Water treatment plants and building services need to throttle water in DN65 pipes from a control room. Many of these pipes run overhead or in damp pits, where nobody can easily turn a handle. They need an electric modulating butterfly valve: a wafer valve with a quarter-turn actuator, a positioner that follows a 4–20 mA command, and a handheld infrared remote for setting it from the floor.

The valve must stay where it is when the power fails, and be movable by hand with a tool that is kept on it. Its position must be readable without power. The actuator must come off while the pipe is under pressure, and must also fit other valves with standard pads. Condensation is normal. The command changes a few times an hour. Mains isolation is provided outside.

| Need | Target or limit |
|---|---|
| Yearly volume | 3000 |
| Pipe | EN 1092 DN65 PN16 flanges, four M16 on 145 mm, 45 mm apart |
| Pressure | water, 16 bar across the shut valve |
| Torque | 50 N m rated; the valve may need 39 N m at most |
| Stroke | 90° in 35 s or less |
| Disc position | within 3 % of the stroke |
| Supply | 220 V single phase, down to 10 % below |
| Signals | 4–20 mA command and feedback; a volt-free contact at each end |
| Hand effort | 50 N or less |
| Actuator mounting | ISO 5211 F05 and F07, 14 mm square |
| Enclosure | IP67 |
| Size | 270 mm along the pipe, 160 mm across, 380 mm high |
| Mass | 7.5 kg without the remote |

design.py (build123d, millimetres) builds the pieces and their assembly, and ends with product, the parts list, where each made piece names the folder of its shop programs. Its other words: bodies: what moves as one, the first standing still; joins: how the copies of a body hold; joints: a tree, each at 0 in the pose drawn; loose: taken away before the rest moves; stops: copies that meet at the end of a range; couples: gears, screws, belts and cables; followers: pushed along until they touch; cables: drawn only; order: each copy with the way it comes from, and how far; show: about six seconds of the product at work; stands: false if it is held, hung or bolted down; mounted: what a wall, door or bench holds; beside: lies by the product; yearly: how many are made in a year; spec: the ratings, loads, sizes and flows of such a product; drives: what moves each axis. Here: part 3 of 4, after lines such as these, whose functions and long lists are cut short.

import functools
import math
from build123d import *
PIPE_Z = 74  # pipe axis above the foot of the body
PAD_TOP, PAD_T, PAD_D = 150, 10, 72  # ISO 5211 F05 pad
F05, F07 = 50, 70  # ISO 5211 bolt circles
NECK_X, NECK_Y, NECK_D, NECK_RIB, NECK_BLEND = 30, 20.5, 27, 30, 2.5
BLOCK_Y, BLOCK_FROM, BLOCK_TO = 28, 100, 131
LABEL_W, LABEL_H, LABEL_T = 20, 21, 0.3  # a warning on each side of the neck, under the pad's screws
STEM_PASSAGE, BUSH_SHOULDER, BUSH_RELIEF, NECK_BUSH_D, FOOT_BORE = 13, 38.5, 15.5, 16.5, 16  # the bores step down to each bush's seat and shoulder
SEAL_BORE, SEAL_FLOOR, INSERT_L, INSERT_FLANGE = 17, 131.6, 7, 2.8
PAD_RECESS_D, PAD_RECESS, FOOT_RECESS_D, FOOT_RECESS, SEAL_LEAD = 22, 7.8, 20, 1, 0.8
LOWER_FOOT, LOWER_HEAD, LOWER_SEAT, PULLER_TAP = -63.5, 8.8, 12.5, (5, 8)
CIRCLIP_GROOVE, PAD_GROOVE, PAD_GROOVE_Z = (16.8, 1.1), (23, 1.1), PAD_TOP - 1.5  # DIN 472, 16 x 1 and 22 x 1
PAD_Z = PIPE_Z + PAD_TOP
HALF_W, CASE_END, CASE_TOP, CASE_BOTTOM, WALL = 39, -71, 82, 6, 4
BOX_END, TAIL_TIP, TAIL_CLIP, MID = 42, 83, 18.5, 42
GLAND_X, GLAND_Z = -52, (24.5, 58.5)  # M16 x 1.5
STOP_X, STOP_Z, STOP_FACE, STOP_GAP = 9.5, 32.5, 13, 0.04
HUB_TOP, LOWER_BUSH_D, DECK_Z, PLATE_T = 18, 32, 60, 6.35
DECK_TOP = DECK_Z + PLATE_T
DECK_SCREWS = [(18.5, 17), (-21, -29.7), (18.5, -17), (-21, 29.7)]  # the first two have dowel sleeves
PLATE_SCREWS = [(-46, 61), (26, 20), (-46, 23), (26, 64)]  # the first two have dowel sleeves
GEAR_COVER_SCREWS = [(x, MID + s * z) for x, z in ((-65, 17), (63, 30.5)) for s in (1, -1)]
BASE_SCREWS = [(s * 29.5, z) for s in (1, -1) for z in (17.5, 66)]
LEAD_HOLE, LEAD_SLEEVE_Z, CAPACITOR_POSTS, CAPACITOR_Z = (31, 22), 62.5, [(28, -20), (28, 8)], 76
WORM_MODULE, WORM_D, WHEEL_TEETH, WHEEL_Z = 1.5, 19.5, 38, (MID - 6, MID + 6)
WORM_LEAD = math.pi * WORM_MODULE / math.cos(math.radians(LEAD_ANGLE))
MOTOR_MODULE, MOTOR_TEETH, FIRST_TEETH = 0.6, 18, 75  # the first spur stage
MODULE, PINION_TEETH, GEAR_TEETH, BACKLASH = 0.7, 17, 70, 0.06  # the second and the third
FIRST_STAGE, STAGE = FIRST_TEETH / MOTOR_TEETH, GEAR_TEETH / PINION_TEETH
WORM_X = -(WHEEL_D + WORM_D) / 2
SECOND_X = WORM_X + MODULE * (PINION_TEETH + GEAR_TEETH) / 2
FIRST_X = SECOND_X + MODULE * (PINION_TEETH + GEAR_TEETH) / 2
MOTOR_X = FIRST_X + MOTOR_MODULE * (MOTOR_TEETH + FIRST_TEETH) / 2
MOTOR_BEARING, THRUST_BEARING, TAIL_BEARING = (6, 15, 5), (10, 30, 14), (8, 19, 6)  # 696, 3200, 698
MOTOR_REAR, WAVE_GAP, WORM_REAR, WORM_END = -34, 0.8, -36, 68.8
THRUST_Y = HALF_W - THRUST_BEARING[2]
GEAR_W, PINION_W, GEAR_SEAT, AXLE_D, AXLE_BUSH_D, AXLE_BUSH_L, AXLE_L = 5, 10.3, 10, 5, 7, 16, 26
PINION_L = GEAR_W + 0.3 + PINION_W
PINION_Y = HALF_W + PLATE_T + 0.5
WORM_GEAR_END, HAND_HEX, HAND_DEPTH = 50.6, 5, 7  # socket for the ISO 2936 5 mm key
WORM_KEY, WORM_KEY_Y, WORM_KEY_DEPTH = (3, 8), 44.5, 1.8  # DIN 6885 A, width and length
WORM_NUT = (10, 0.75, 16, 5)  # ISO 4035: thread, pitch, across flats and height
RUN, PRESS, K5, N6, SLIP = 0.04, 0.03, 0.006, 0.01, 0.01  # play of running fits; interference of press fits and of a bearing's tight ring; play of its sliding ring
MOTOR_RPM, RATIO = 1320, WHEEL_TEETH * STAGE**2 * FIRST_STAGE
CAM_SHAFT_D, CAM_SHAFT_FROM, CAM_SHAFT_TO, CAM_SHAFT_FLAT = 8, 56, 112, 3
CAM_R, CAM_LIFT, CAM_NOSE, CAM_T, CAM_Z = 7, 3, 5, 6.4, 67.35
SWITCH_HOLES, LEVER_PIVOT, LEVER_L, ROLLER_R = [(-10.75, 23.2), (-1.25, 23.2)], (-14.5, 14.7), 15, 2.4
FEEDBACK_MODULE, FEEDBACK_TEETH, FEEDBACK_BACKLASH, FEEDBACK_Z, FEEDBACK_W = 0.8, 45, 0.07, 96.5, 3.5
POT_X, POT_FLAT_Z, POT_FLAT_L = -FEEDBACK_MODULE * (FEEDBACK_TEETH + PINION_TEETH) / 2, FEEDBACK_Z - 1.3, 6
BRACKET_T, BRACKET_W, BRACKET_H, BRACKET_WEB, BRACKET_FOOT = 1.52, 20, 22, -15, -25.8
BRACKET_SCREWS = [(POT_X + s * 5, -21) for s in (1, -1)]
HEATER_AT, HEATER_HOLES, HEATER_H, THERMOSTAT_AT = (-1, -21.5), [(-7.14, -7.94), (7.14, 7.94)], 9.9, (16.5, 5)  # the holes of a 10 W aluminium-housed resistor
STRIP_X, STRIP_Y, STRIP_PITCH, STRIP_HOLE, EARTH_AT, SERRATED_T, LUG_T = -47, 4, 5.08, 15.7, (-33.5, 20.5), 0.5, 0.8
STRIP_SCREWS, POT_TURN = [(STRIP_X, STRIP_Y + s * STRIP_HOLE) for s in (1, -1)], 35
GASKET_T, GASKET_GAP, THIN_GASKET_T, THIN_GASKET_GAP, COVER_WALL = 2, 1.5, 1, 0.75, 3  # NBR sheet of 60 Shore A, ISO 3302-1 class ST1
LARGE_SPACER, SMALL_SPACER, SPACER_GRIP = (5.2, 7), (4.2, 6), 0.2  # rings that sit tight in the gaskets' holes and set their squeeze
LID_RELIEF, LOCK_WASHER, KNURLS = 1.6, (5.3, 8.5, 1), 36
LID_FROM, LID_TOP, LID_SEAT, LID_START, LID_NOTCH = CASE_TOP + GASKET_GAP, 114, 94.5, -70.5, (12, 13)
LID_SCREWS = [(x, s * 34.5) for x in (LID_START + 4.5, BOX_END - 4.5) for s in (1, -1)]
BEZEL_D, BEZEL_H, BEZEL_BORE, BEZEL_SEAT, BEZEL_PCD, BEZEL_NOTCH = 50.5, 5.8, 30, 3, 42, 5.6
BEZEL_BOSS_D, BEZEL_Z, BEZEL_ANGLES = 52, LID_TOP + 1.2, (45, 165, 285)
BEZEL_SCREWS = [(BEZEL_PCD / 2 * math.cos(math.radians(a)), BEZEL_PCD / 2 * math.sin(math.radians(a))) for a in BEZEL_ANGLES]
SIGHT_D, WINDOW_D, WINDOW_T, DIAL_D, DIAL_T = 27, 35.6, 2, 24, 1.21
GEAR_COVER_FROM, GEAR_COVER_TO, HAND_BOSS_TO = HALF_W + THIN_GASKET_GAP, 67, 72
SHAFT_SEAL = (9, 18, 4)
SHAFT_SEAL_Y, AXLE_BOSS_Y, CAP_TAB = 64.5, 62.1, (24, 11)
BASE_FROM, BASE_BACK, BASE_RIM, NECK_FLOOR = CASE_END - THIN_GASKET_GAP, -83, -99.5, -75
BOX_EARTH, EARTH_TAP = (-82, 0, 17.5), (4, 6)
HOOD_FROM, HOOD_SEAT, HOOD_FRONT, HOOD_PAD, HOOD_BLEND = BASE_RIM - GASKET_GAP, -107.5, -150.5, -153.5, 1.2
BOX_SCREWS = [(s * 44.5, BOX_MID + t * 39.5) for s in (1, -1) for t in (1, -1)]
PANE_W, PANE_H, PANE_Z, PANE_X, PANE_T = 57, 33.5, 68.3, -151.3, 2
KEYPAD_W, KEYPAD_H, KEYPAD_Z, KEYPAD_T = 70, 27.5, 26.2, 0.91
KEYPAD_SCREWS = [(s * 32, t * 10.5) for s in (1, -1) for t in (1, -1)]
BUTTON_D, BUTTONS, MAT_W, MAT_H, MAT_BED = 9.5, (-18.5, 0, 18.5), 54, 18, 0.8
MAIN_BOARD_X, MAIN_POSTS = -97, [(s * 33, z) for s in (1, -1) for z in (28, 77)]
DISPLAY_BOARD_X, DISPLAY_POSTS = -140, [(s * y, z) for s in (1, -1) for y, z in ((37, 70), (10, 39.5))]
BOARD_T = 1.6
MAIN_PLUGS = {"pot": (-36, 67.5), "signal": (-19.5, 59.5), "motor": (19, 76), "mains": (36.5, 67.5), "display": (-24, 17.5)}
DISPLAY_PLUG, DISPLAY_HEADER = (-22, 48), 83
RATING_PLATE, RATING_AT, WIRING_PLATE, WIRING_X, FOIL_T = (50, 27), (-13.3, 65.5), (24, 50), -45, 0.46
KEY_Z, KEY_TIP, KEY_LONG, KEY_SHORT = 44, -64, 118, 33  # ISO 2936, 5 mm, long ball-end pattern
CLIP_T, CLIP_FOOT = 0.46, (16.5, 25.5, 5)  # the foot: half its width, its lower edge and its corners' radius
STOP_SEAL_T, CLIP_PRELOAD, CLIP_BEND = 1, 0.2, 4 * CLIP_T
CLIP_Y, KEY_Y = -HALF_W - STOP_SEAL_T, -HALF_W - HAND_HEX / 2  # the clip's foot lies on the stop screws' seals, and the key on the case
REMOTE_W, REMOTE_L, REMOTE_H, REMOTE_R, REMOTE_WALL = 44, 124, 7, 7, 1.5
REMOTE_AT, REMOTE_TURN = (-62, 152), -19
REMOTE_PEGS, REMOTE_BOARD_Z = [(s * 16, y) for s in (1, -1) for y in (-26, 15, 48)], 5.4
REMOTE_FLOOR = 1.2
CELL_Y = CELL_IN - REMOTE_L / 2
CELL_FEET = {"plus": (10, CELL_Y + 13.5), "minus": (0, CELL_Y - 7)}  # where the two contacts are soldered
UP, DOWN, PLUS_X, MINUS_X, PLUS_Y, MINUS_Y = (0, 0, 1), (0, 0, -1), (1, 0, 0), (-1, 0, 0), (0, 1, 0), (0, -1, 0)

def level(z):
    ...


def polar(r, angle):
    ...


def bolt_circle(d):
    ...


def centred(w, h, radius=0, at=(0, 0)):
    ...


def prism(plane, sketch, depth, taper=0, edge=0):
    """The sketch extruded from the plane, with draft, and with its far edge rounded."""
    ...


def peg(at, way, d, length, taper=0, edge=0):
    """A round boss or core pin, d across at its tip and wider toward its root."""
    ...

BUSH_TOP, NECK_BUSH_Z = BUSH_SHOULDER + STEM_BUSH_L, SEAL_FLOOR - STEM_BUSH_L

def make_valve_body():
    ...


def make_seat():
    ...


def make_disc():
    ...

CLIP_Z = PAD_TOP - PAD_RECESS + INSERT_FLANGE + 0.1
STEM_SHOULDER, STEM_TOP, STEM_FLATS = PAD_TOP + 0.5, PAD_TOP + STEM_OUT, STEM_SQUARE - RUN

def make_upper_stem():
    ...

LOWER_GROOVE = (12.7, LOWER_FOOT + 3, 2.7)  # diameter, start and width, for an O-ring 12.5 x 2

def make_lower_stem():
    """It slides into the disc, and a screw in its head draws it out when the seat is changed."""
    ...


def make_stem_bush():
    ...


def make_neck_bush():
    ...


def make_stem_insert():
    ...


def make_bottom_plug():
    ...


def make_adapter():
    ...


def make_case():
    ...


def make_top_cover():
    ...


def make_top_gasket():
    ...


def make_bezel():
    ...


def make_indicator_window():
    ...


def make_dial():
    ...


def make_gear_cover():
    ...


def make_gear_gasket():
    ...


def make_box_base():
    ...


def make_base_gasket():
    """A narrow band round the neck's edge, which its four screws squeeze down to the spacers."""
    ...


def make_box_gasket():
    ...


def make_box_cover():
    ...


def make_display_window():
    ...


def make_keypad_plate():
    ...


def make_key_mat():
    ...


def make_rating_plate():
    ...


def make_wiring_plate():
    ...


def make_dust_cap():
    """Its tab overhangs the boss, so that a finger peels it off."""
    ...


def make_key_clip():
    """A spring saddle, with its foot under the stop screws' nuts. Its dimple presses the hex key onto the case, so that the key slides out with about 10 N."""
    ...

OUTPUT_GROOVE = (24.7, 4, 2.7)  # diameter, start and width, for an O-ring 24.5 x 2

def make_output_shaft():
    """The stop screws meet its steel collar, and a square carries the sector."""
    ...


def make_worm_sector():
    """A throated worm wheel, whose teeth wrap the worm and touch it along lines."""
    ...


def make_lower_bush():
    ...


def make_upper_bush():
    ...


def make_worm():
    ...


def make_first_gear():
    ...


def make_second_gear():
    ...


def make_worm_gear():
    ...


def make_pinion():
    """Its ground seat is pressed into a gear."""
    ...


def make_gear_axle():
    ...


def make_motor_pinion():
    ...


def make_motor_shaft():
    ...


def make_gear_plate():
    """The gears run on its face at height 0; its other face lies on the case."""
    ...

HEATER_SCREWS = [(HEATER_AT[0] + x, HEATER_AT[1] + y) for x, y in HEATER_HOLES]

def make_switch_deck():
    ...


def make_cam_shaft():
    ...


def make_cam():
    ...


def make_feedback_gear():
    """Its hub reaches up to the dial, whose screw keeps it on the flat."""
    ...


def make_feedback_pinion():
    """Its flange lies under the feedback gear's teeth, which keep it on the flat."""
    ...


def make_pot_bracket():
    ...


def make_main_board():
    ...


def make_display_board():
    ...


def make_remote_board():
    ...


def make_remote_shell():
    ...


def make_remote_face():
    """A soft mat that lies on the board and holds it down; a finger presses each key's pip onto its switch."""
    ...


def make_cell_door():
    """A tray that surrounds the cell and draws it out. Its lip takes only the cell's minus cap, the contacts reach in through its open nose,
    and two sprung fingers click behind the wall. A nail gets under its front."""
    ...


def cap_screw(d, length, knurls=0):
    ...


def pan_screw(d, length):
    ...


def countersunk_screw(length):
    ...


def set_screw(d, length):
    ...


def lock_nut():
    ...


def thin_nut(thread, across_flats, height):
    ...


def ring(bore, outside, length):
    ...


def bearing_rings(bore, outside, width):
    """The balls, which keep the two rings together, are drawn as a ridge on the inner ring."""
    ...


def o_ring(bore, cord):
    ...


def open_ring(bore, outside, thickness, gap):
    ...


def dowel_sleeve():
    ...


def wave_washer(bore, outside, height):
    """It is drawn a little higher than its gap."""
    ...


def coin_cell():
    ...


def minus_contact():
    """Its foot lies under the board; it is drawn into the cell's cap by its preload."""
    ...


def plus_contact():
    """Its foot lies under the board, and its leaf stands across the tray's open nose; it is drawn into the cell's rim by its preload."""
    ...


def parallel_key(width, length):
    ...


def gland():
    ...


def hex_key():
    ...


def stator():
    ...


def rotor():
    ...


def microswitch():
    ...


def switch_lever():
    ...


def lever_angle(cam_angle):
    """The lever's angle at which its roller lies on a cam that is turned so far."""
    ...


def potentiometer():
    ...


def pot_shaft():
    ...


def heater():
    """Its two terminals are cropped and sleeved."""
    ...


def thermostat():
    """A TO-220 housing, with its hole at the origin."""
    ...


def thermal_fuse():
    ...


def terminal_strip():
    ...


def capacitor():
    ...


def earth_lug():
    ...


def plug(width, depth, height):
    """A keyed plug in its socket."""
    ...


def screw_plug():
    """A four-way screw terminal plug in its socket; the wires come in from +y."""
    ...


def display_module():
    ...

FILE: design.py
def place(at, way=UP, x=None, turn=0):
    """A place in the actuator: its height counts from the pad."""
    return Location((0, 0, PAD_Z)) * Plane(at, x or (PLUS_X if way[0] == 0 else (0, way[0], 0)), way).location * Rotation(0, 0, turn)


def valve(z=0, way=UP):
    return place((0, 0, z - PAD_TOP), way)


def shaft(x, y=0, way=PLUS_Y):
    return place((x, y, MID), way)


def remote(at=(0, 0, 0), way=UP):
    return Location((*REMOTE_AT, 0), REMOTE_TURN) * Plane(at, PLUS_X, way).location


ACTUATOR = place((0, 0, 0))
# Limit and signal for shut, limit and signal for open. A switch trips when its cam's nose is 32 degrees from the roller; the signals come 3 degrees sooner.
CAM_ANGLES, LEVER_ENDS = (122, 119, -32, -29), (-21.5, -8)
LEVER_ANGLES = [lever_angle(a) for a in CAM_ANGLES]
POT_Z = DECK_TOP + BRACKET_H - BRACKET_T
MAIN_FACE = MAIN_BOARD_X - BOARD_T
STOP_TIP = STOP_FACE + STOP_GAP
EARTH_POINTS = place((*EARTH_AT, DECK_TOP), turn=90), place(BOX_EARTH, MINUS_X, DOWN)

if __name__ == "__main__":
    stem_bush, cam, pinion, axle, switch, lever = make_stem_bush(), make_cam(), make_pinion(), make_gear_axle(), microswitch(), switch_lever()
    motor_inner, motor_outer = bearing_rings(*MOTOR_BEARING)
    thrust_inner, thrust_outer = bearing_rings(*THRUST_BEARING)
    tail_inner, tail_outer = bearing_rings(*TAIL_BEARING)
    assembly = Compound(children=[
        valve() * make_valve_body(),  # Valve body-1
        valve() * make_seat(),  # Seat-1
        valve() * make_disc(),  # Disc-1
        valve() * make_upper_stem(),  # Upper stem-1
        valve() * make_lower_stem(),  # Lower stem-1
        *[valve(z) * stem_bush for z in (-BUSH_TOP, BUSH_SHOULDER)],  # Stem bush
        valve(NECK_BUSH_Z) * make_neck_bush(),  # Neck bush-1
        valve(PAD_TOP - PAD_RECESS) * make_stem_insert(),  # Stem insert-1
        valve(SEAL_FLOOR + 1.8) * o_ring(12.37, 2.62),  # Stem seal-1
        valve(CLIP_Z - 1.4) * o_ring(12.42, 1.78),  # Dust ring-1
        valve(CLIP_Z) * open_ring(10, 20, 1.2, 8.4),  # Stem clip-1
        valve(CLIP_Z + 1.2) * ring(16, PAD_RECESS_D - 0.15, 1),  # Stem washer-1
        valve(PAD_GROOVE_Z, DOWN) * open_ring(18, PAD_GROOVE[0], 1, 4.5),  # Upper stem ring-1
        valve(LOWER_GROOVE[1] + LOWER_GROOVE[2] / 2) * o_ring(12.5, 2),  # Lower stem seal-1
        valve(LOWER_FOOT, DOWN) * open_ring(12.8, CIRCLIP_GROOVE[0], 1, 3.5),  # Lower stem ring-1
        valve(FOOT_RECESS + SEAL_LEAD - PIPE_Z) * make_bottom_plug(),  # Bottom plug-1
        valve(STEM_SHOULDER) * make_adapter(),  # Adapter-1
        *[place((s * NECK_X / 2, 0, (BLOCK_FROM + BLOCK_TO) / 2 - PAD_TOP), (s, 0, 0)) * prism(level(0), centred(LABEL_W, LABEL_H, 1), LABEL_T) for s in (1, -1)],  # Warning label
        *[place((x, y, -PAD_T), DOWN) * ring(6.1, 11.8, 1.6) for x, y in bolt_circle(F05)],  # Spring washer
        *[place((x, y, -PAD_T - 1.6), DOWN) * cap_screw(6, 20) for x, y in bolt_circle(F05)],  # Pad screw
        ACTUATOR * make_case(),  # Case-1
        place((0, 0, HUB_TOP)) * make_lower_bush(),  # Lower bush-1
        ACTUATOR * make_output_shaft(),  # Output shaft-1
        place((0, 0, OUTPUT_GROOVE[1] + OUTPUT_GROOVE[2] / 2)) * o_ring(24.5, 2),  # Output seal-1
        ACTUATOR * make_worm_sector(),  # Worm sector-1
        shaft(WORM_X) * make_worm(),  # Worm-1
        shaft(WORM_X, THRUST_Y) * thrust_inner,  # Thrust bearing inner-1
        shaft(WORM_X, THRUST_Y) * thrust_outer,  # Thrust bearing outer-1
        shaft(WORM_X, WORM_REAR) * tail_inner,  # Tail bearing inner-1
        shaft(WORM_X, WORM_REAR) * tail_outer,  # Tail bearing outer-1
        place((WORM_X + GEAR_SEAT / 2 - WORM_KEY_DEPTH, WORM_KEY_Y, MID), PLUS_X) * parallel_key(*WORM_KEY),  # Worm key-1
        shaft(WORM_X, WORM_GEAR_END) * make_worm_gear(),  # Worm gear-1
        shaft(WORM_X, WORM_GEAR_END) * thin_nut(WORM_NUT[0], *WORM_NUT[2:]),  # Worm nut-1
        shaft(FIRST_X, PINION_Y) * pinion,  # Pinion-1
        shaft(SECOND_X, PINION_Y + PINION_L, MINUS_Y) * pinion,  # Pinion-2
        shaft(FIRST_X, PINION_Y + 0.3) * make_first_gear(),  # First gear-1
        shaft(SECOND_X, PINION_Y + PINION_L - 0.3, MINUS_Y) * make_second_gear(),  # Second gear-1
        *[shaft(x, PINION_Y - 0.2) * ring(AXLE_D + 0.03, AXLE_BUSH_D + PRESS, AXLE_BUSH_L) for x in (FIRST_X, SECOND_X)],  # Gear bush
        *[shaft(x, HALF_W) * axle for x in (FIRST_X, SECOND_X)],  # Gear axle
        shaft(MOTOR_X) * stator(),  # Stator-1
        shaft(MOTOR_X) * rotor(),  # Rotor-1
        shaft(MOTOR_X) * make_motor_shaft(),  # Motor shaft-1
        *[shaft(MOTOR_X, y) * motor_inner for y in (MOTOR_REAR, HALF_W)],  # Motor bearing inner
        *[shaft(MOTOR_X, y) * motor_outer for y in (MOTOR_REAR, HALF_W)],  # Motor bearing outer
        shaft(MOTOR_X, MOTOR_REAR - WAVE_GAP) * wave_washer(11.5, MOTOR_BEARING[1] - 0.3, WAVE_GAP + 0.2),  # Wave washer-1
        shaft(MOTOR_X, PINION_Y) * Rotation(0, 0, 180 / MOTOR_TEETH) * make_motor_pinion(),  # Motor pinion-1
        place((0, HALF_W + PLATE_T, 0), MINUS_Y) * make_gear_plate(),  # Gear plate-1
        *[place((x, HALF_W - 3, z), PLUS_Y) * dowel_sleeve() for x, z in PLATE_SCREWS[:2]],  # Dowel sleeve
        *[place((x, y, DECK_Z - 3)) * dowel_sleeve() for x, y in DECK_SCREWS[:2]],  # Dowel sleeve
        *[place((x, HALF_W + PLATE_T - 0.12, z), PLUS_Y) * countersunk_screw(16) for x, z in PLATE_SCREWS],  # Plate screw
        place((0, HALF_W + THIN_GASKET_T, 0), MINUS_Y) * make_gear_gasket(),  # Gear gasket-1
        *[place((x, HALF_W, z), PLUS_Y) * ring(*SMALL_SPACER, THIN_GASKET_GAP) for x, z in GEAR_COVER_SCREWS],  # Thin spacer
        ACTUATOR * make_gear_cover(),  # Gear cover-1
        *[place((x, GEAR_COVER_TO, z), PLUS_Y) * cap_screw(4, 35) for x, z in GEAR_COVER_SCREWS],  # Gear cover screw
        shaft(WORM_X, SHAFT_SEAL_Y) * ring(SHAFT_SEAL[0] - 0.5, SHAFT_SEAL[1] + 0.2, SHAFT_SEAL[2] - 0.01),  # Shaft seal-1

        shaft(WORM_X, HAND_BOSS_TO) * make_dust_cap(),  # Dust cap-1
        place((0, 0, DECK_Z)) * make_switch_deck(),  # Switch deck-1
        place((0, 0, DECK_Z), DOWN) * make_upper_bush(),  # Upper bush-1
        *[place((x, y, DECK_TOP)) * cap_screw(4, 16) for x, y in DECK_SCREWS],  # Deck screw
        ACTUATOR * make_cam_shaft(),  # Cam shaft-1
        *[place((0, 0, CAM_Z + k * CAM_T), turn=a) * cam for k, a in enumerate(CAM_ANGLES)],  # Cam
        *[place((0, 0, CAM_Z + (k + 0.5) * CAM_T), turn=a) * Location(((PRESS - CAM_SHAFT_D) / 2 - 3, 0, 0), (0, -90, 0)) * set_screw(3, 3) for k, a in enumerate(CAM_ANGLES)],  # Cam screw
        *[place((0, 0, DECK_TOP + k * CAM_T)) * switch for k in range(4)],  # Switch
        *[place((*LEVER_PIVOT, DECK_TOP + k * CAM_T), turn=a) * lever for k, a in enumerate(LEVER_ANGLES)],  # Switch lever
        *[place((x, y, DECK_TOP + 4 * CAM_T)) * cap_screw(2, 30) for x, y in SWITCH_HOLES],  # Switch screw
        place((POT_X, 0, DECK_TOP)) * make_pot_bracket(),  # Pot bracket-1
        *[place((x, y, DECK_TOP + BRACKET_T)) * pan_screw(3, 6) for x, y in BRACKET_SCREWS],  # Bracket screw
        place((POT_X, 0, POT_Z), turn=POT_TURN) * potentiometer(),  # Potentiometer-1
        place((POT_X, 0, POT_Z)) * pot_shaft(),  # Potentiometer shaft-1
        place((POT_X, 0, POT_Z + BRACKET_T)) * thin_nut(10, 13, 2.5),  # Potentiometer nut-1
        place((0, 0, FEEDBACK_Z)) * make_feedback_gear(),  # Feedback gear-1
        place((POT_X, 0, POT_FLAT_Z)) * make_feedback_pinion(),  # Feedback pinion-1
        place((0, 0, CAM_SHAFT_TO)) * make_dial(),  # Dial-1
        place((0, 0, CAM_SHAFT_TO + DIAL_T)) * pan_screw(3, 6),  # Dial screw-1
        place((*HEATER_AT, DECK_TOP)) * heater(),  # Heater-1
        *[place((x, y, DECK_TOP + 1.9)) * pan_screw(2, 6) for x, y in HEATER_SCREWS],  # Heater screw
        place((*HEATER_AT, DECK_TOP + HEATER_H)) * thermal_fuse(),  # Thermal fuse-1
        place((*THERMOSTAT_AT, DECK_TOP)) * thermostat(),  # Thermostat-1
        place((*THERMOSTAT_AT, DECK_TOP + 1.3)) * pan_screw(3, 6),  # Thermostat screw-1
        place((STRIP_X, STRIP_Y, DECK_TOP)) * terminal_strip(),  # Terminal strip-1
        *[place((x, y, DECK_TOP + 3)) * pan_screw(3, 8) for x, y in STRIP_SCREWS],  # Strip screw
        *[point * ring(4.3, 8, SERRATED_T) for point in EARTH_POINTS],  # Serrated washer
        *[point * Location((0, 0, SERRATED_T)) * earth_lug() for point in EARTH_POINTS],  # Earth lug
        *[point * Location((0, 0, SERRATED_T + LUG_T)) * pan_screw(4, 6) for point in EARTH_POINTS],  # Earth screw
        place((*LEAD_HOLE, LEAD_SLEEVE_Z)) * ring(6, 8, 10),  # Lead sleeve-1
        place((*CAPACITOR_POSTS[0], CAPACITOR_Z)) * capacitor(),  # Capacitor-1
        place((*CAPACITOR_POSTS[0], CAPACITOR_Z + 2)) * pan_screw(4, 8),  # Capacitor screw-1
        place((0, 0, CASE_TOP)) * make_top_gasket(),  # Top gasket-1
        *[place((x, y, CASE_TOP)) * ring(*LARGE_SPACER, GASKET_GAP + LID_RELIEF) for x, y in LID_SCREWS],  # Top spacer
        ACTUATOR * make_top_cover(),  # Top cover-1
        *[place((x, y, LID_SEAT)) * ring(*LOCK_WASHER) for x, y in LID_SCREWS],  # Lock washer
        *[place((x, y, LID_SEAT + LOCK_WASHER[2])) * cap_screw(5, 20, KNURLS) for x, y in LID_SCREWS],  # Top cover screw
        place((0, 0, BEZEL_Z - 0.6)) * o_ring(31, 1.5),  # Window seal-1
        place((0, 0, BEZEL_Z)) * make_indicator_window(),  # Indicator window-1
        place((0, 0, BEZEL_Z)) * make_bezel(),  # Bezel-1
        *[place((x, y, BEZEL_Z + BEZEL_SEAT)) * cap_screw(2.5, 8) for x, y in BEZEL_SCREWS],  # Bezel screw
        place((WIRING_X, 0, LID_TOP)) * make_wiring_plate(),  # Wiring plate-1
        place((RATING_AT[0], -HALF_W, RATING_AT[1]), MINUS_Y) * make_rating_plate(),  # Rating plate-1
        *[place((GLAND_X, -HALF_W, z), MINUS_Y) * gland() for z in GLAND_Z],  # Gland
        *[place((GLAND_X, -HALF_W - 10.5, z), MINUS_Y) * peg((0, 0, 0), UP, 10.7, 9.2, 0, 0.6) for z in GLAND_Z],  # Blanking plug
        *[place((s * STOP_X, -HALF_W, STOP_Z), MINUS_Y) * ring(6.1, 12, STOP_SEAL_T) for s in (1, -1)],  # Stop seal
        place((0, CLIP_Y, 0), MINUS_Y) * make_key_clip(),  # Key clip-1
        *[place((s * STOP_X, -STOP_TIP - 40, STOP_Z), MINUS_Y) * set_screw(6, 40) for s in (1, -1)],  # Stop screw
        *[place((s * STOP_X, CLIP_Y - CLIP_T, STOP_Z), MINUS_Y) * ring(6.4, 12, 1.6) for s in (1, -1)],  # Stop washer
        *[place((s * STOP_X, CLIP_Y - CLIP_T - 1.6, STOP_Z), MINUS_Y, turn=30) * lock_nut() for s in (1, -1)],  # Stop nut
        place((KEY_TIP, KEY_Y, KEY_Z)) * hex_key(),  # Hex key-1
        place((CASE_END - THIN_GASKET_T, 0, 0), PLUS_X) * make_base_gasket(),  # Base gasket-1
        *[place((CASE_END, y, z), MINUS_X) * ring(*SMALL_SPACER, THIN_GASKET_GAP) for y, z in BASE_SCREWS],  # Thin spacer
        ACTUATOR * make_box_base(),  # Box base-1
        *[place((NECK_FLOOR, y, z), MINUS_X) * cap_screw(4, 10) for y, z in BASE_SCREWS],  # Base screw
        place((MAIN_BOARD_X, 0, 0), MINUS_X) * make_main_board(),  # Main board-1
        *[place((MAIN_FACE, y, z), MINUS_X) * pan_screw(3, 6) for y, z in MAIN_POSTS],  # Board screw
        place((MAIN_FACE, *MAIN_PLUGS["mains"]), MINUS_X) * plug(11.8, 8.5, 14),  # Power plug-1
        place((MAIN_FACE, *MAIN_PLUGS["motor"]), MINUS_X) * plug(15.8, 8.5, 14),  # Motor plug-1
        place((MAIN_FACE, *MAIN_PLUGS["signal"]), MINUS_X) * screw_plug(),  # Signal plug-1
        place((MAIN_FACE, *MAIN_PLUGS["pot"]), MINUS_X) * plug(9.9, 5.8, 10),  # Potentiometer plug-1
        place((MAIN_FACE, *MAIN_PLUGS["display"]), MINUS_X) * plug(21.9, 4.5, 8),  # Ribbon plug-1
        place((BASE_RIM, 0, 0), MINUS_X) * make_box_gasket(),  # Box gasket-1
        *[place((BASE_RIM, y, z), MINUS_X) * ring(*LARGE_SPACER, GASKET_GAP) for y, z in BOX_SCREWS],  # Box spacer
        ACTUATOR * make_box_cover(),  # Box cover-1
        *[place((HOOD_SEAT, y, z), MINUS_X) * ring(*LOCK_WASHER) for y, z in BOX_SCREWS],  # Lock washer
        *[place((HOOD_SEAT - LOCK_WASHER[2], y, z), MINUS_X) * cap_screw(5, 16, KNURLS) for y, z in BOX_SCREWS],  # Box screw
        place((PANE_X + PANE_T, 0, PANE_Z), MINUS_X) * make_display_window(),  # Display window-1
        place((DISPLAY_BOARD_X + BOARD_T, 0, 0), MINUS_X) * make_display_board(),  # Display board-1
        *[place((DISPLAY_BOARD_X + BOARD_T, y, z), PLUS_X) * pan_screw(3, 6) for y, z in DISPLAY_POSTS],  # Board screw
        place((DISPLAY_BOARD_X, 0, DISPLAY_HEADER), MINUS_X) * display_module(),  # Display-1
        place((DISPLAY_BOARD_X + BOARD_T, *DISPLAY_PLUG), PLUS_X) * plug(21.9, 4.5, 8),  # Ribbon plug-2
        place((HOOD_FRONT + MAT_BED, 0, KEYPAD_Z), MINUS_X) * make_key_mat(),  # Key mat-1
        place((HOOD_FRONT, 0, KEYPAD_Z), MINUS_X) * make_keypad_plate(),  # Keypad plate-1
        *[place((HOOD_FRONT - KEYPAD_T, y, KEYPAD_Z + z), MINUS_X) * pan_screw(2.5, 6) for y, z in KEYPAD_SCREWS],  # Keypad screw
        remote() * make_remote_shell(),  # Remote shell-1
        remote((0, 0, REMOTE_BOARD_Z)) * make_remote_board(),  # Remote board-1
        remote((0, 0, REMOTE_H)) * make_remote_face(),  # Remote face-1
        remote((*CELL_FEET["plus"], REMOTE_BOARD_Z)) * plus_contact(),  # Plus contact-1
        remote((*CELL_FEET["minus"], REMOTE_BOARD_Z)) * minus_contact(),  # Minus contact-1
        remote((0, CELL_Y, REMOTE_FLOOR)) * coin_cell(),  # Cell-1
        remote((0, -REMOTE_L / 2, REMOTE_FLOOR + 0.05)) * make_cell_door(),  # Cell door-1
    ])


# ================================================================ product
def made(name, material, finish, **more):
    return {name: {"folder": name.lower().replace(" ", "_"), "material": material, "finish": finish, **more}}


def bought(what, finish, material, grams, **more):
    return {"bought": what, "finish": finish, "material": material, "grams": grams, **more}


def copies(name, first, last=None):
    return [f"{name}-{k}" for k in (range(first, last + 1) if last else range(1, first + 1))]


def put(names, way=None, travel=30, **more):
    return {"put": [names] if isinstance(names, str) else names, **({"from": way, "travel": travel} if way else {}), **more}


def at(x, y, z):
    return [x, y, z + PAD_Z]


def hinge(name, point, axis, **more):
    return {"name": name, "type": "hinge", "on": "frame", "moves": name, "at": at(*point), "axis": axis, **more}


def cable(d, colour, *points):
    return {"d": d, "finish": f"{colour} plastic", "through": [["frame", at(*p[:3]), *p[3:]] for p in points]}


def out_of_motor(x, y):
    """From the winding up through the sleeve, so far off its middle."""
    return [(LEAD_HOLE[0] + x, LEAD_HOLE[1] + y, z, UP) for z in (57, LEAD_SLEEVE_Z + 10.5)]


def into_plug(name, y, z, height):
    """Through the main board's notch, and round into a plug."""
    to_y, to_z = MAIN_PLUGS[name]
    top, across = MAIN_FACE - height, math.dist((y, z), (to_y, to_z))
    return [(MAIN_BOARD_X, y, z, MINUS_X), (top, y, z, MINUS_X), (top - across / 2, (y + to_y) / 2, (z + to_z) / 2, (0, (to_y - y) / across, (to_z - z) / across)), (top, to_y, to_z, PLUS_X)]


def way(name, tier, inner, heading):
    """A clamp of the terminal strip: on the lower or the upper tier, toward the cable well or toward the inside."""
    return STRIP_X + ((6, 0)[tier] if inner else -6), STRIP_Y + WAYS[name] * STRIP_PITCH, DECK_TOP + (5, 14.5)[tier], heading


def tag(switch, name, heading):
    """A switch's common, normally open or normally closed tag, which takes a push-on flag receptacle."""
    return {"common": -14.1, "open": -6, "closed": 1.3}[name], 29, DECK_TOP + (switch - 0.5) * CAM_T, heading


WAYS, WELL_X, WELL_TOP = {"neutral": 2, "live": 1, "earth": 0, "shut": -1, "open": -2}, -60.3, (20, 48.5)
ORANGE, BLUE, STEEL, STAINLESS, RUBBER = "#fba21c paint", "#1f3e9c paint", "steel", "stainless steel", "black rubber"
A380, NBR, C45, BRONZE, SHEET_ALUMINIUM = "aluminium A380", "rubber NBR", "steel C45", "phosphor bronze", "aluminium 5052-H32"
MOTOR = "capacitor induction motor 220 V 10 W 1320 rpm, frameless, with thermal cut-out"
SWITCH, POT = "roller lever microswitch 250 V 5 A, with push-on tags", "conductive plastic potentiometer 1 kohm 22 mm"
THRUST = "double-row angular contact ball bearing 3200-2RS C3, 10 x 30 x 14"
M10_FINE = {"d": 10, "pitch": 0.75}
MAIN_SOCKETS = ["Power plug-1", "Motor plug-1", "Signal plug-1", "Potentiometer plug-1", "Ribbon plug-1"]
CONTACTS = ["Plus contact-1", "Minus contact-1"]
TURNING = (("worm", WORM_X), ("second shaft", SECOND_X), ("first shaft", FIRST_X), ("rotor", MOTOR_X))

product = {
    "name": "Electric modulating wafer butterfly valve PN16, 50 N m, 220 V, 4-20 mA",
    "yearly": 3000,
    "pieces": {
        **made("Valve body", "ductile iron", BLUE), **made("Seat", NBR, RUBBER), **made("Disc", "stainless steel 316", STAINLESS),
        **made("Upper stem", "stainless steel 420", STAINLESS), **made("Lower stem", "stainless steel 420", STAINLESS),
        **made("Stem bush", BRONZE, "bronze"), **made("Stem insert", "brass C360", "nickel"),
        **made("Bottom plug", "TPE", "black plastic"), **made("Adapter", C45, "blackened steel"),
        **made("Case", A380, ORANGE),
        **made("Top cover", A380, ORANGE), **made("Gear cover", A380, ORANGE), **made("Box base", A380, ORANGE), **made("Box cover", A380, ORANGE),
        **made("Top gasket", NBR, RUBBER), **made("Gear gasket", NBR, RUBBER), **made("Base gasket", NBR, RUBBER), **made("Box gasket", NBR, RUBBER), **made("Dust cap", NBR, RUBBER),
        **made("Bezel", "zinc", "chrome"), **made("Indicator window", "PC", "clear"), **made("Dial", SHEET_ALUMINIUM, "aluminium"),
        **made("Display window", "acrylic", "#060608 plastic"), **made("Keypad plate", SHEET_ALUMINIUM, "#2a2a2c paint"), **made("Key mat", "silicone", "#8e9096 plastic"),
        **made("Rating plate", SHEET_ALUMINIUM, "aluminium"), **made("Wiring plate", SHEET_ALUMINIUM, "aluminium"),
        **made("Key clip", "stainless spring steel 301", STAINLESS, flexible=True),
        **made("Output shaft", "alloy steel 42CrMo4", STEEL), **made("Worm sector", BRONZE, "bronze"), **made("Lower bush", BRONZE, "bronze"), **made("Upper bush", BRONZE, "bronze"),
        **made("Worm", "case-hardening steel 16MnCr5", STEEL), **made("Worm gear", C45, STEEL), **made("Second gear", C45, STEEL), **made("First gear", C45, STEEL),
        **made("Pinion", "alloy steel 42CrMo4", STEEL), **made("Motor pinion", "alloy steel 42CrMo4", STEEL), **made("Motor shaft", C45, STEEL),
        **made("Gear plate", "mild steel S235", "zinc steel"), **made("Switch deck", "mild steel S235", "zinc steel"), **made("Pot bracket", "steel DC01", "zinc steel"),
        **made("Cam shaft", "stainless steel 303", STAINLESS), **made("Cam", "sintered steel", "blackened steel"),
        **made("Feedback gear", "acetal (POM)", "white plastic"), **made("Feedback pinion", "PA6", "black plastic"),
        **made("Main board", "FR4", "green plastic"), **made("Display board", "FR4", "green plastic"), **made("Remote board", "FR4", "green plastic"),
        **made("Remote shell", "ABS", "#3b3c42 plastic"), **made("Remote face", "TPU", "#3b3c42 plastic"), **made("Cell door", "PC", "clear"),
        **made("Neck bush", BRONZE, "bronze"), **made("Gear axle", C45, STEEL),
        "Stator": bought(MOTOR, "copper", "electrical steel and copper", 560),
        "Rotor": bought(MOTOR, STEEL, "electrical steel and aluminium", 150),
        "Capacitor": bought("motor run capacitor CBB61 1.5 uF 450 V, with twin push-on tags", "black plastic", "PP", 14),
        "Heater": bought("aluminium-housed heater resistor 6.8 kohm, 7 W at 220 V, 10 W size", "brass", "aluminium", 7),
        "Thermostat": bought("bimetal thermostat KSD-01F, opens at 45 C, 250 V 1.5 A", "black plastic", "PPS and copper", 2),
        "Thermal fuse": bought("thermal fuse 102 C, 250 V 2 A", "white plastic", "ceramic", 0.4),
        "Lead sleeve": bought("silicone sleeve 6 x 8 x 10, as a grommet", "white plastic", "silicone", 0.3),
        "Serrated washer": bought("DIN 6798 A serrated lock washer M4", "zinc steel", "spring steel", 0.14),
        "Switch": bought(SWITCH, "black plastic", "PBT", 2), "Switch lever": bought(SWITCH, STAINLESS, "stainless steel", 0.3),
        "Potentiometer": bought(POT, "blue plastic", "PBT", 16, threads=[{"male": True, **M10_FINE, "from": [0, 0, 7], "to": [0, 0, 0]}]),
        "Potentiometer shaft": bought(POT, STAINLESS, "stainless steel", 5),
        "Potentiometer nut": bought("panel nut M10 x 0.75", "nickel", "brass", 1.5, threads=[{"male": False, **M10_FINE, "from": [0, 0, 0], "to": [0, 0, 2.5]}]),
        "Terminal strip": bought("two-tier terminal strip, 10 ways, 300 V 10 A, with the tiers of neutral, live and earth bridged", "#7d8a7a plastic", "PA66", 16),
        "Earth lug": bought("ring terminal M4", "tin", "copper", 0.7),
        "Power plug": bought("plug and socket JST VH, 3 ways, 250 V 10 A", "white plastic", "PA66", 2),
        "Motor plug": bought("plug and socket JST VH, 4 ways, 250 V 10 A", "white plastic", "PA66", 2.5),
        "Signal plug": bought("screw terminal plug and socket, 4 ways at 3.81, 160 V 8 A", "green plastic", "PA66", 4.5),
        "Potentiometer plug": bought("plug and socket JST XH, 3 ways", "white plastic", "PA66", 0.8),
        "Ribbon plug": bought("plug and socket JST PH, 10 ways", "white plastic", "PA66", 1),
        "Display": bought("OLED display module 1.5 inch, I2C, 5 V 0.2 W", "black plastic", "glass", 7),
        "Gland": bought("cable gland M16 x 1.5 IP68, nickel-plated brass, with an O-ring under its hexagon", "chrome", "brass", 26, threads=[{"male": True, "d": 16, "pitch": 1.5, "from": [0, 0, 0], "to": [0, 0, -8]}]),
        "Blanking plug": bought("blanking plug for an M16 cable gland", RUBBER, NBR, 1),
        "Stop seal": bought("thread sealing washer M6, stainless, with a bonded NBR lip", STAINLESS, "stainless steel", 0.5),
        "Hex key": bought("ISO 2936 ball-end hex key 5 mm", "chrome", "tool steel", 24),
        "Shaft seal": bought("radial shaft seal 9 x 18 x 4 NBR", RUBBER, NBR, 1.5),
        "Gear bush": bought("sintered bronze bush 5 x 7 x 16", "bronze", "sintered bronze", 2.1),
        "Dowel sleeve": bought("hollow dowel 6 x 4.3 x 6", STEEL, "steel", 0.6),
        "Worm key": bought("DIN 6885 A parallel key 3 x 3 x 8", STEEL, C45, 0.5),
        "Lower stem ring": bought("DIN 472 retaining ring 16 x 1, stainless", STAINLESS, "stainless spring steel", 0.5, flexible=True),
        "Upper stem ring": bought("DIN 472 retaining ring 22 x 1, stainless", STAINLESS, "stainless spring steel", 1.1, flexible=True),
        "Stem washer": bought("DIN 988 shim washer 16 x 22 x 1, stainless", STAINLESS, "stainless steel", 1.4),
        "Wave washer": bought("wave spring washer for a 15 mm bearing, 11.5 x 14.7, 1.4 high when free", STEEL, "spring steel", 0.1, flexible=True),
        "Thrust bearing inner": bought(THRUST, STEEL, "bearing steel", 15), "Thrust bearing outer": bought(THRUST, STEEL, "bearing steel", 36),
        "Top spacer": bought("spacer ring 5.2 x 7 x 3.1, stainless", STAINLESS, "stainless steel", 0.42), "Box spacer": bought("spacer ring 5.2 x 7 x 1.5, stainless", STAINLESS, "stainless steel", 0.2),
        "Thin spacer": bought("spacer ring 4.2 x 6 x 0.75, stainless", STAINLESS, "stainless steel", 0.09),
        "Lock washer": bought("serrated safety washer M5, stainless", STAINLESS, "stainless spring steel", 0.25),
        "Cell": bought("lithium coin cell CR2032 3 V", STAINLESS, "stainless steel", 3),
        "Plus contact": bought("surface-mount spring contact for a coin cell's rim", "nickel", BRONZE, 0.12, flexible=True),
        "Minus contact": bought("surface-mount spring contact for a coin cell's cap", "nickel", BRONZE, 0.06, flexible=True),
        "Spring washer": bought("DIN 127 spring washer M6, stainless", STAINLESS, "stainless spring steel", 0.8),
        "Warning label": bought("laminated polyester label 20 x 21, self-adhesive, printed: SHUT VALVE BEFORE LOOSENING SCREWS. IF IT WON'T SHUT, STOP FLOW", "yellow plastic", "PET", 0.2),
        **{f"{name} bearing {part}": {"bought": f"BEARING {number}"} for name, number in (("Tail", 698), ("Motor", 696)) for part in ("inner", "outer")},
        **{name: {"bought": f"ORING {size}", "material": NBR} for name, size in (("Stem seal", "12.37x2.62"), ("Dust ring", "12.42x1.78"), ("Lower stem seal", "12.5x2"), ("Output seal", "24.5x2"), ("Window seal", "31x1.5"))},
        "Stem clip": {"bought": "DIN6799 10", "material": "stainless steel A2", "finish": STAINLESS}, "Worm nut": {"bought": "ISO4035 M10x0.75"},
        "Stop screw": {"bought": "ISO4026 M6x40", "finish": "nickel"},  # class 45H
        **{name: {"bought": size, "finish": STAINLESS} for name, size in (
            ("Pad screw", "ISO4762 M6x20"), ("Top cover screw", "ISO4762 M5x20"), ("Box screw", "ISO4762 M5x16"), ("Gear cover screw", "ISO4762 M4x35"), ("Bezel screw", "ISO4762 M2.5x8"),
            ("Keypad screw", "ISO7045 M2.5x6"), ("Stop washer", "ISO7089 M6"), ("Stop nut", "ISO7040 M6"))},
        # The worm's nut and the screws of gear plate, deck, gear cover, box base, cams and dial are fitted with thread locker.
        # The covers are drawn down onto their spacers with 2.5 N m (M5) and 2 N m (M4), which squeezes the gaskets by 25 %.
        **{name: {"bought": size} for name, size in (
            ("Plate screw", "ISO10642 M4x16"), ("Deck screw", "ISO4762 M4x16"), ("Base screw", "ISO4762 M4x10"), ("Cam screw", "ISO4026 M3x3"), ("Switch screw", "ISO4762 M2x30"), ("Bracket screw", "ISO7045 M3x6"),
            ("Dial screw", "ISO7045 M3x6"), ("Heater screw", "ISO7045 M2x6"), ("Thermostat screw", "ISO7045 M3x6"), ("Strip screw", "ISO7045 M3x8"), ("Earth screw", "ISO7045 M4x6"), ("Capacitor screw", "ISO7045 M4x8"), ("Board screw", "ISO7045 M3x6"))},
    },
    "bodies": {
        "frame": ["Valve body-1", "Case-1"],
        "output": ["Output shaft-1", "Output seal-1", "Worm sector-1", "Adapter-1", "Upper stem-1", "Stem clip-1", "Disc-1", "Lower stem-1", "Lower stem seal-1", "Cam shaft-1", *copies("Cam", 4), *copies("Cam screw", 4), "Feedback gear-1", "Dial-1", "Dial screw-1"],
        "worm": ["Worm-1", "Thrust bearing inner-1", "Tail bearing inner-1", "Worm key-1", "Worm gear-1", "Worm nut-1"],
        "second shaft": ["Pinion-2", "Second gear-1", "Gear bush-2"],
        "first shaft": ["Pinion-1", "First gear-1", "Gear bush-1"],
        "rotor": ["Motor shaft-1", "Rotor-1", "Motor pinion-1", *copies("Motor bearing inner", 2)],
        "wiper": ["Potentiometer shaft-1", "Feedback pinion-1"],
        **{f"lever {k}": [f"Switch lever-{k}"] for k in range(1, 5)},
        "key": ["Hex key-1"],
    },
    "joins": [
        *[[a, b, "press"] for a, b in (
            *[(bush, "Valve body-1") for bush in copies("Stem bush", 2)], ("Neck bush-1", "Valve body-1"), ("Stem insert-1", "Valve body-1"), ("Bottom plug-1", "Valve body-1"),
            ("Lower bush-1", "Case-1"), ("Upper bush-1", "Switch deck-1"), ("Stator-1", "Case-1"), ("Rotor-1", "Motor shaft-1"), ("Motor pinion-1", "Motor shaft-1"),
            ("Motor bearing inner-1", "Motor shaft-1"), ("Motor bearing inner-2", "Motor shaft-1"), ("Thrust bearing inner-1", "Worm-1"), ("Tail bearing outer-1", "Case-1"),
            ("First gear-1", "Pinion-1"), ("Second gear-1", "Pinion-2"), ("Gear bush-1", "Pinion-1"), ("Gear bush-2", "Pinion-2"), ("Gear axle-1", "Gear plate-1"), ("Gear axle-2", "Gear plate-1"),
            ("Shaft seal-1", "Gear cover-1"), ("Dust cap-1", "Gear cover-1"), ("Cam shaft-1", "Output shaft-1"), ("Feedback gear-1", "Cam shaft-1"), ("Feedback pinion-1", "Potentiometer shaft-1"),
            ("Lead sleeve-1", "Case-1"))],
        ["Cell door-1", "Remote shell-1", "snap"],
        *[[f"Blanking plug-{k}", f"Gland-{k}", "clamp"] for k in (1, 2)],  # by the gland's cap nut, which is drawn as one with its body
        # neutral-curing (alkoxy) silicone adhesive bonds the display window, the key mat and the thermal fuse; the plates, the warning labels and the remote's face are self-adhesive
        ["Display window-1", "Box cover-1", "glue"], ["Rating plate-1", "Case-1", "glue"], *[[label, "Valve body-1", "glue"] for label in copies("Warning label", 2)], ["Wiring plate-1", "Top cover-1", "glue"], ["Key mat-1", "Box cover-1", "glue"],
        ["Thermal fuse-1", "Heater-1", "glue"], ["Remote face-1", "Remote shell-1", "glue"], ["Remote face-1", "Remote board-1", "glue"],
        # only the sockets are soldered: each is drawn as one with its plug
        *[[part, "Main board-1", "solder"] for part in MAIN_SOCKETS], *[[part, "Remote board-1", "solder"] for part in CONTACTS],
        ["Ribbon plug-2", "Display board-1", "solder"], ["Display-1", "Display board-1", "solder"],
    ],
    "joints": [
        hinge("output", (0, 0, 0), UP, range=[0, 90]),
        *[hinge(name, (x, 0, MID), PLUS_Y) for name, x in TURNING],
        hinge("wiper", (POT_X, 0, POT_Z), UP),
        *[hinge(f"lever {k + 1}", (*LEVER_PIVOT, DECK_TOP + (k + 0.5) * CAM_T), UP, range=[round(limit - a, 1) for limit in LEVER_ENDS]) for k, a in enumerate(LEVER_ANGLES)],
        {"name": "key", "type": "slide", "on": "frame", "moves": "key", "at": at(0, KEY_Y, KEY_Z), "axis": PLUS_X, "range": [0, 90], "loose": True},
    ],
    # The switches end the stroke. The stop screws are set 3 degrees beyond, and reach 10 degrees either way; they are drawn at the ends of the stroke
    "stops": [{"joint": "output", "at": 0, "between": ["Output shaft-1", "Stop screw-1"]}, {"joint": "output", "at": 90, "between": ["Output shaft-1", "Stop screw-2"]}],
    "couples": [
        {"follows": "worm", "drive": "output", "ratio": WHEEL_TEETH, "between": ["Worm-1", "Worm sector-1"]},
        {"follows": "second shaft", "drive": "worm", "ratio": -STAGE, "between": ["Pinion-2", "Worm gear-1"]},
        {"follows": "first shaft", "drive": "second shaft", "ratio": -STAGE, "between": ["Pinion-1", "Second gear-1"]},
        {"follows": "rotor", "drive": "first shaft", "ratio": -FIRST_STAGE, "between": ["Motor pinion-1", "First gear-1"]},
        {"follows": "wiper", "drive": "output", "ratio": -FEEDBACK_TEETH / PINION_TEETH, "between": ["Feedback pinion-1", "Feedback gear-1"]},
    ],
    "followers": [{"joint": f"lever {k}", "between": [f"Switch lever-{k}", f"Cam-{k}"], "toward": -1} for k in range(1, 5)],
    # At 50 N m the sector's teeth carry 2 kN, with 480 MPa on their flanks and 60 MPa in their roots; the 3200 bearing takes that thrust both ways.
    "drives": [{"joint": "output", "by": ["Stator-1", "Rotor-1"], "rated": 50, "peak": 50, "speed": round(MOTOR_RPM * 6 / RATIO, 1)}],
    # Mains, 220 V 0.25 A: terminal strip, mains lead, fuse on the main board, the open or the shut triac with its snubber, motor lead, that way's limit switch, the capacitor's tag,
    #   the motor's two windings with the capacitor across them, thermal cut-out, neutral at the strip. The triacs' optocouplers are wired back to back, so only one can be on.
    #   The heater (7 W) hangs on the strip's live and neutral, behind its thermal fuse and thermostat.
    # Earth goes from the strip to a screw of its own on the deck, and to one in the box base; the covers are bonded by their screws and serrated washers, on masked seats.
    # 12 V 0.25 A, from the supply module on the main board: the 4-20 mA feedback, a current source against the command's common. Both loops end at the board's screw plug, away from mains.
    # 5 V 0.1 A, from the regulator on the main board: controller, optocouplers, potentiometer (its own lead), and by the ribbon the display, lamps, keys and infrared receiver.
    # The two signal switches are dry contacts that close at the ends of the stroke. Each has a pair of clamps on the strip, beyond its earth way:
    #   the common tag goes to the upper tier (white), the normally open tag to the lower one (grey, under the potentiometer).
    # The remote runs on a 3 V coin cell. There is no brake and no stop button; isolation is outside.
    # The glands are blanked as delivered; the fitter's two field cables are drawn from the glands inward. The cores of a lead are drawn as one cable
    "cables": [
        cable(7.5, "black", (GLAND_X, 8 - HALF_W, GLAND_Z[0], PLUS_Y), (WELL_X, -4, GLAND_Z[0], PLUS_Y), (WELL_X, *WELL_TOP, UP)),
        *[cable(2.2, colour, (WELL_X + x, WELL_TOP[0] + y, WELL_TOP[1], UP), (WELL_X, way(name, 1, False, UP)[1], 73.5, UP), way(name, 1, False, PLUS_X))
          for name, colour, x, y in (("neutral", "blue", 0, 1.6), ("live", "brown", 1.4, -0.8), ("earth", "green", -1.4, -0.8))],
        cable(5, "grey", (GLAND_X, 8 - HALF_W, GLAND_Z[1], PLUS_Y), (-67.5, -15.5, GLAND_Z[1], MINUS_X), (-78.5, -16, 63, (-0.7, 0, 0.7)), (-88, -17, 73, (-0.7, 0, 0.7)), (-99, -18, 77.7, MINUS_X),
              (MAIN_FACE - 16, MAIN_PLUGS["signal"][0], MAIN_PLUGS["signal"][1] + 3, DOWN)),
        cable(3, "brown", (STRIP_X - 6, STRIP_Y + 1.5 * STRIP_PITCH, DECK_TOP + 5, MINUS_X), (-68, 11, 70, MINUS_X), *into_plug("mains", 5, 69, 14)),
        cable(2, "blue", (POT_X + polar(-14, POT_TURN)[0], polar(-14, POT_TURN)[1], POT_Z - 8.2, (*polar(-1, POT_TURN), 0)), (-48, -17.5, 76, (-0.85, -0.45, -0.25)), (-68, -20, 70, MINUS_X), *into_plug("pot", -22.5, 69.5, 10)),
        cable(1.6, "red", tag(1, "common", (-0.4, 0.55, 0.75)), (-23, 32.5, 74, MINUS_X), (-50, 24, 74, (-0.95, -0.3, 0)), (-70, 17, 73, (-0.9, -0.4, 0)), *into_plug("motor", 2.5, 75, 14)),
        cable(1.6, "black", tag(3, "common", MINUS_X), (-50, 21.5, 76, (-0.9, -0.3, -0.25)), (-70, 14.8, 73.5, (-0.9, -0.4, 0)), *into_plug("motor", 0.5, 77, 14)),
        cable(1.6, "red", tag(1, "closed", PLUS_X), (16, 29, 78, (0.5, 0, 0.85)), (23, 25, 89, (0.3, -0.6, 0.7)), (25, 17, 92, MINUS_Y)),
        cable(1.6, "black", tag(3, "closed", PLUS_X), (11, 26, 84, (0.85, -0.45, 0.25)), (25, 22.5, 86.5, PLUS_X), (30.5, 17, 87, MINUS_Y)),
        cable(1.6, "yellow", *out_of_motor(1.3, -0.7), (31, 17, 83, (0, -0.7, 0.7))),
        cable(1.6, "orange", *out_of_motor(-1.3, -0.7), (27, 17, 83, (-0.3, -0.65, 0.7))),
        cable(1.6, "blue", *out_of_motor(0, 1.4), (24, 28, 81, (-0.8, 0.5, 0.3)), (5, 33, 85.5, MINUS_X), (-20, 33, 85.5, MINUS_X), (-31, 23, 78, (-0.3, -0.75, -0.6)), way("neutral", 0, True, MINUS_X)),
        cable(2, "white", tag(2, "common", MINUS_X), (-30, 21, 84, (-0.55, -0.6, 0.55)), (-39, 7, 85, (-0.2, -0.95, -0.2)), way("shut", 1, True, MINUS_X)),
        cable(2, "white", tag(4, "common", MINUS_X), (-31, 19, 89, (-0.6, -0.8, 0)), (-38.5, 2, 87.5, (-0.1, -0.9, -0.4)), way("open", 1, True, MINUS_X)),
        cable(2, "grey", tag(2, "open", (-0.6, 0.7, 0.2)), (-13.5, 33, 76.5, (-1, 0.1, 0)), (-27, 25, 75, (-0.5, -0.9, -0.2)), (-31, 4.5, 70, (-0.5, -0.8, 0.2)), way("shut", 0, True, MINUS_X)),
        cable(2, "grey", tag(4, "open", (-0.6, 0.2, 0.7)), (-14, 28, 93.5, (-0.9, -0.4, 0.2)), (-26, 20, 85.5, (-0.2, -0.3, -0.9)), (-26.5, 8, 69.5, (-0.2, -1, -0.2)), way("open", 0, True, MINUS_X)),
        cable(1.6, "brown", way("live", 1, True, PLUS_X), (-41.5, 3, 78.5, MINUS_Y), (-41, -12, 81.5, MINUS_Y), (-30, -23, 81, PLUS_X), (HEATER_AT[0] - 5, HEATER_AT[1], DECK_TOP + HEATER_H + 1.5, PLUS_X)),
        cable(1.6, "brown", (HEATER_AT[0] + 5, HEATER_AT[1], DECK_TOP + HEATER_H + 1.5, PLUS_X), (13, -18.5, 74.5, (0.3, 0.7, -0.6)), (THERMOSTAT_AT[0] - 2.54, THERMOSTAT_AT[1] - 16, DECK_TOP + 2.55, PLUS_Y)),
        cable(1.6, "brown", (THERMOSTAT_AT[0] + 2.54, THERMOSTAT_AT[1] - 16, DECK_TOP + 2.55, (0, -0.6, 0.8)), (18, -17, 72.3, (-0.4, -0.9, 0.1)), (HEATER_AT[0] + 12.5, HEATER_AT[1], DECK_TOP + 5, (-0.95, -0.25, -0.15))),
        cable(1.6, "blue", (HEATER_AT[0] - 12.5, HEATER_AT[1], DECK_TOP + 5, (-0.9, 0, 0.4)), (-30, -22, 75, MINUS_X), (-38.5, -12, 74.5, PLUS_Y), (-38.5, 5, 78, (0, 0.95, 0.3)), way("neutral", 1, True, MINUS_X)),
        cable(2, "green", (EARTH_AT[0], EARTH_AT[1] - 9, DECK_TOP + 2.3, MINUS_Y), way("earth", 0, True, MINUS_X)),
        cable(2, "green", (BOX_EARTH[0] - 2.3, 0, BOX_EARTH[2] + 9, UP), (-72, -1, 58, (0.5, 0, 0.85)), way("earth", 0, False, (0.9, 0.4, 0.1))),
        # the ribbon lies in a loop, so that the box cover can be lifted off before it is unplugged
        cable(1.2, "grey", (MAIN_FACE - 8, *MAIN_PLUGS["display"], MINUS_X), (-121, -10, 21, PLUS_Y), (-122, 15, 22, PLUS_Y), (-122, 27, 34, UP), (-122, 15, 46, MINUS_Y), (-122, -12, 47, MINUS_Y),
              (DISPLAY_BOARD_X + BOARD_T + 8, *DISPLAY_PLUG, MINUS_X)),
    ],
    "order": [
        put("Valve body-1"), put("Stem bush-1", DOWN, 40), put("Stem bush-2", UP, 115), put("Neck bush-1", UP, 38), put("Seat-1", MINUS_X, 50), put("Disc-1", MINUS_X, 40),
        {"group": "lower stem", "steps": [put("Lower stem-1"), put("Lower stem seal-1", DOWN, 8)]}, put("@lower stem", DOWN, 76),
        put("Lower stem ring-1", DOWN, 14), put("Bottom plug-1", DOWN, 10), put("Stem seal-1", UP, 20), put("Stem insert-1", UP, 16), put("Dust ring-1", UP, 8),
        {"group": "upper stem", "steps": [put("Upper stem-1"), put("Stem clip-1", MINUS_X, 20)]}, put("@upper stem", UP, 140), put("Stem washer-1", UP, 24), put("Upper stem ring-1", UP, 24), put("Adapter-1", UP, 20),
        put("Warning label-1", PLUS_X, 10), put("Warning label-2", MINUS_X, 10),
        {"group": "actuator", "steps": [
            put("Case-1"), put("Lower bush-1", UP, 84), put("Lead sleeve-1", UP, 22), put("Stator-1", PLUS_Y, 70), put(copies("Dowel sleeve", 2), PLUS_Y, 5), put(copies("Dowel sleeve", 3, 4), UP, 27),
            put(["Tail bearing inner-1", "Tail bearing outer-1"], PLUS_Y, 76),
            {"group": "output", "steps": [put("Output shaft-1"), put("Output seal-1", DOWN, 8), put("Worm sector-1", UP, 34), put("Cam shaft-1", UP, 14)]}, put("@output", UP, 84),
            {"group": "deck", "steps": [put("Switch deck-1"), put("Upper bush-1", DOWN, 9)]}, put("@deck", UP, 56), put(copies("Deck screw", 4), UP),
            {"group": "worm", "steps": [put("Worm-1"), put(["Thrust bearing inner-1", "Thrust bearing outer-1"], PLUS_Y, 46), put("Worm key-1", PLUS_X, 5)]},

            put("@worm", PLUS_Y, 76, lead=WORM_LEAD, at=at(WORM_X, 0, MID)), put("Wave washer-1", PLUS_Y, 75),
            {"group": "rotor", "steps": [
                put("Motor shaft-1"), put("Rotor-1", MINUS_Y, 58), put(["Motor bearing inner-1", "Motor bearing outer-1"], MINUS_Y, 7), put(["Motor bearing inner-2", "Motor bearing outer-2"], PLUS_Y, 14), put("Motor pinion-1", PLUS_Y, 8)]},
            put("@rotor", PLUS_Y, 75),
            {"group": "gear plate", "steps": [put("Gear plate-1"), put(copies("Gear axle", 2), MINUS_Y, 28)]}, put("@gear plate", PLUS_Y, 32), put(copies("Plate screw", 4), PLUS_Y, 18),
            put("Worm gear-1", PLUS_Y, 32), put("Worm nut-1", PLUS_Y, 20),
            {"group": "first shaft", "steps": [put("Pinion-1"), put("First gear-1", MINUS_Y, 8), put("Gear bush-1", PLUS_Y, 18)]}, put("@first shaft", PLUS_Y, 22),
            {"group": "second shaft", "steps": [put("Pinion-2"), put("Second gear-1", PLUS_Y, 8), put("Gear bush-2", PLUS_Y, 18)]}, put("@second shaft", PLUS_Y, 22),
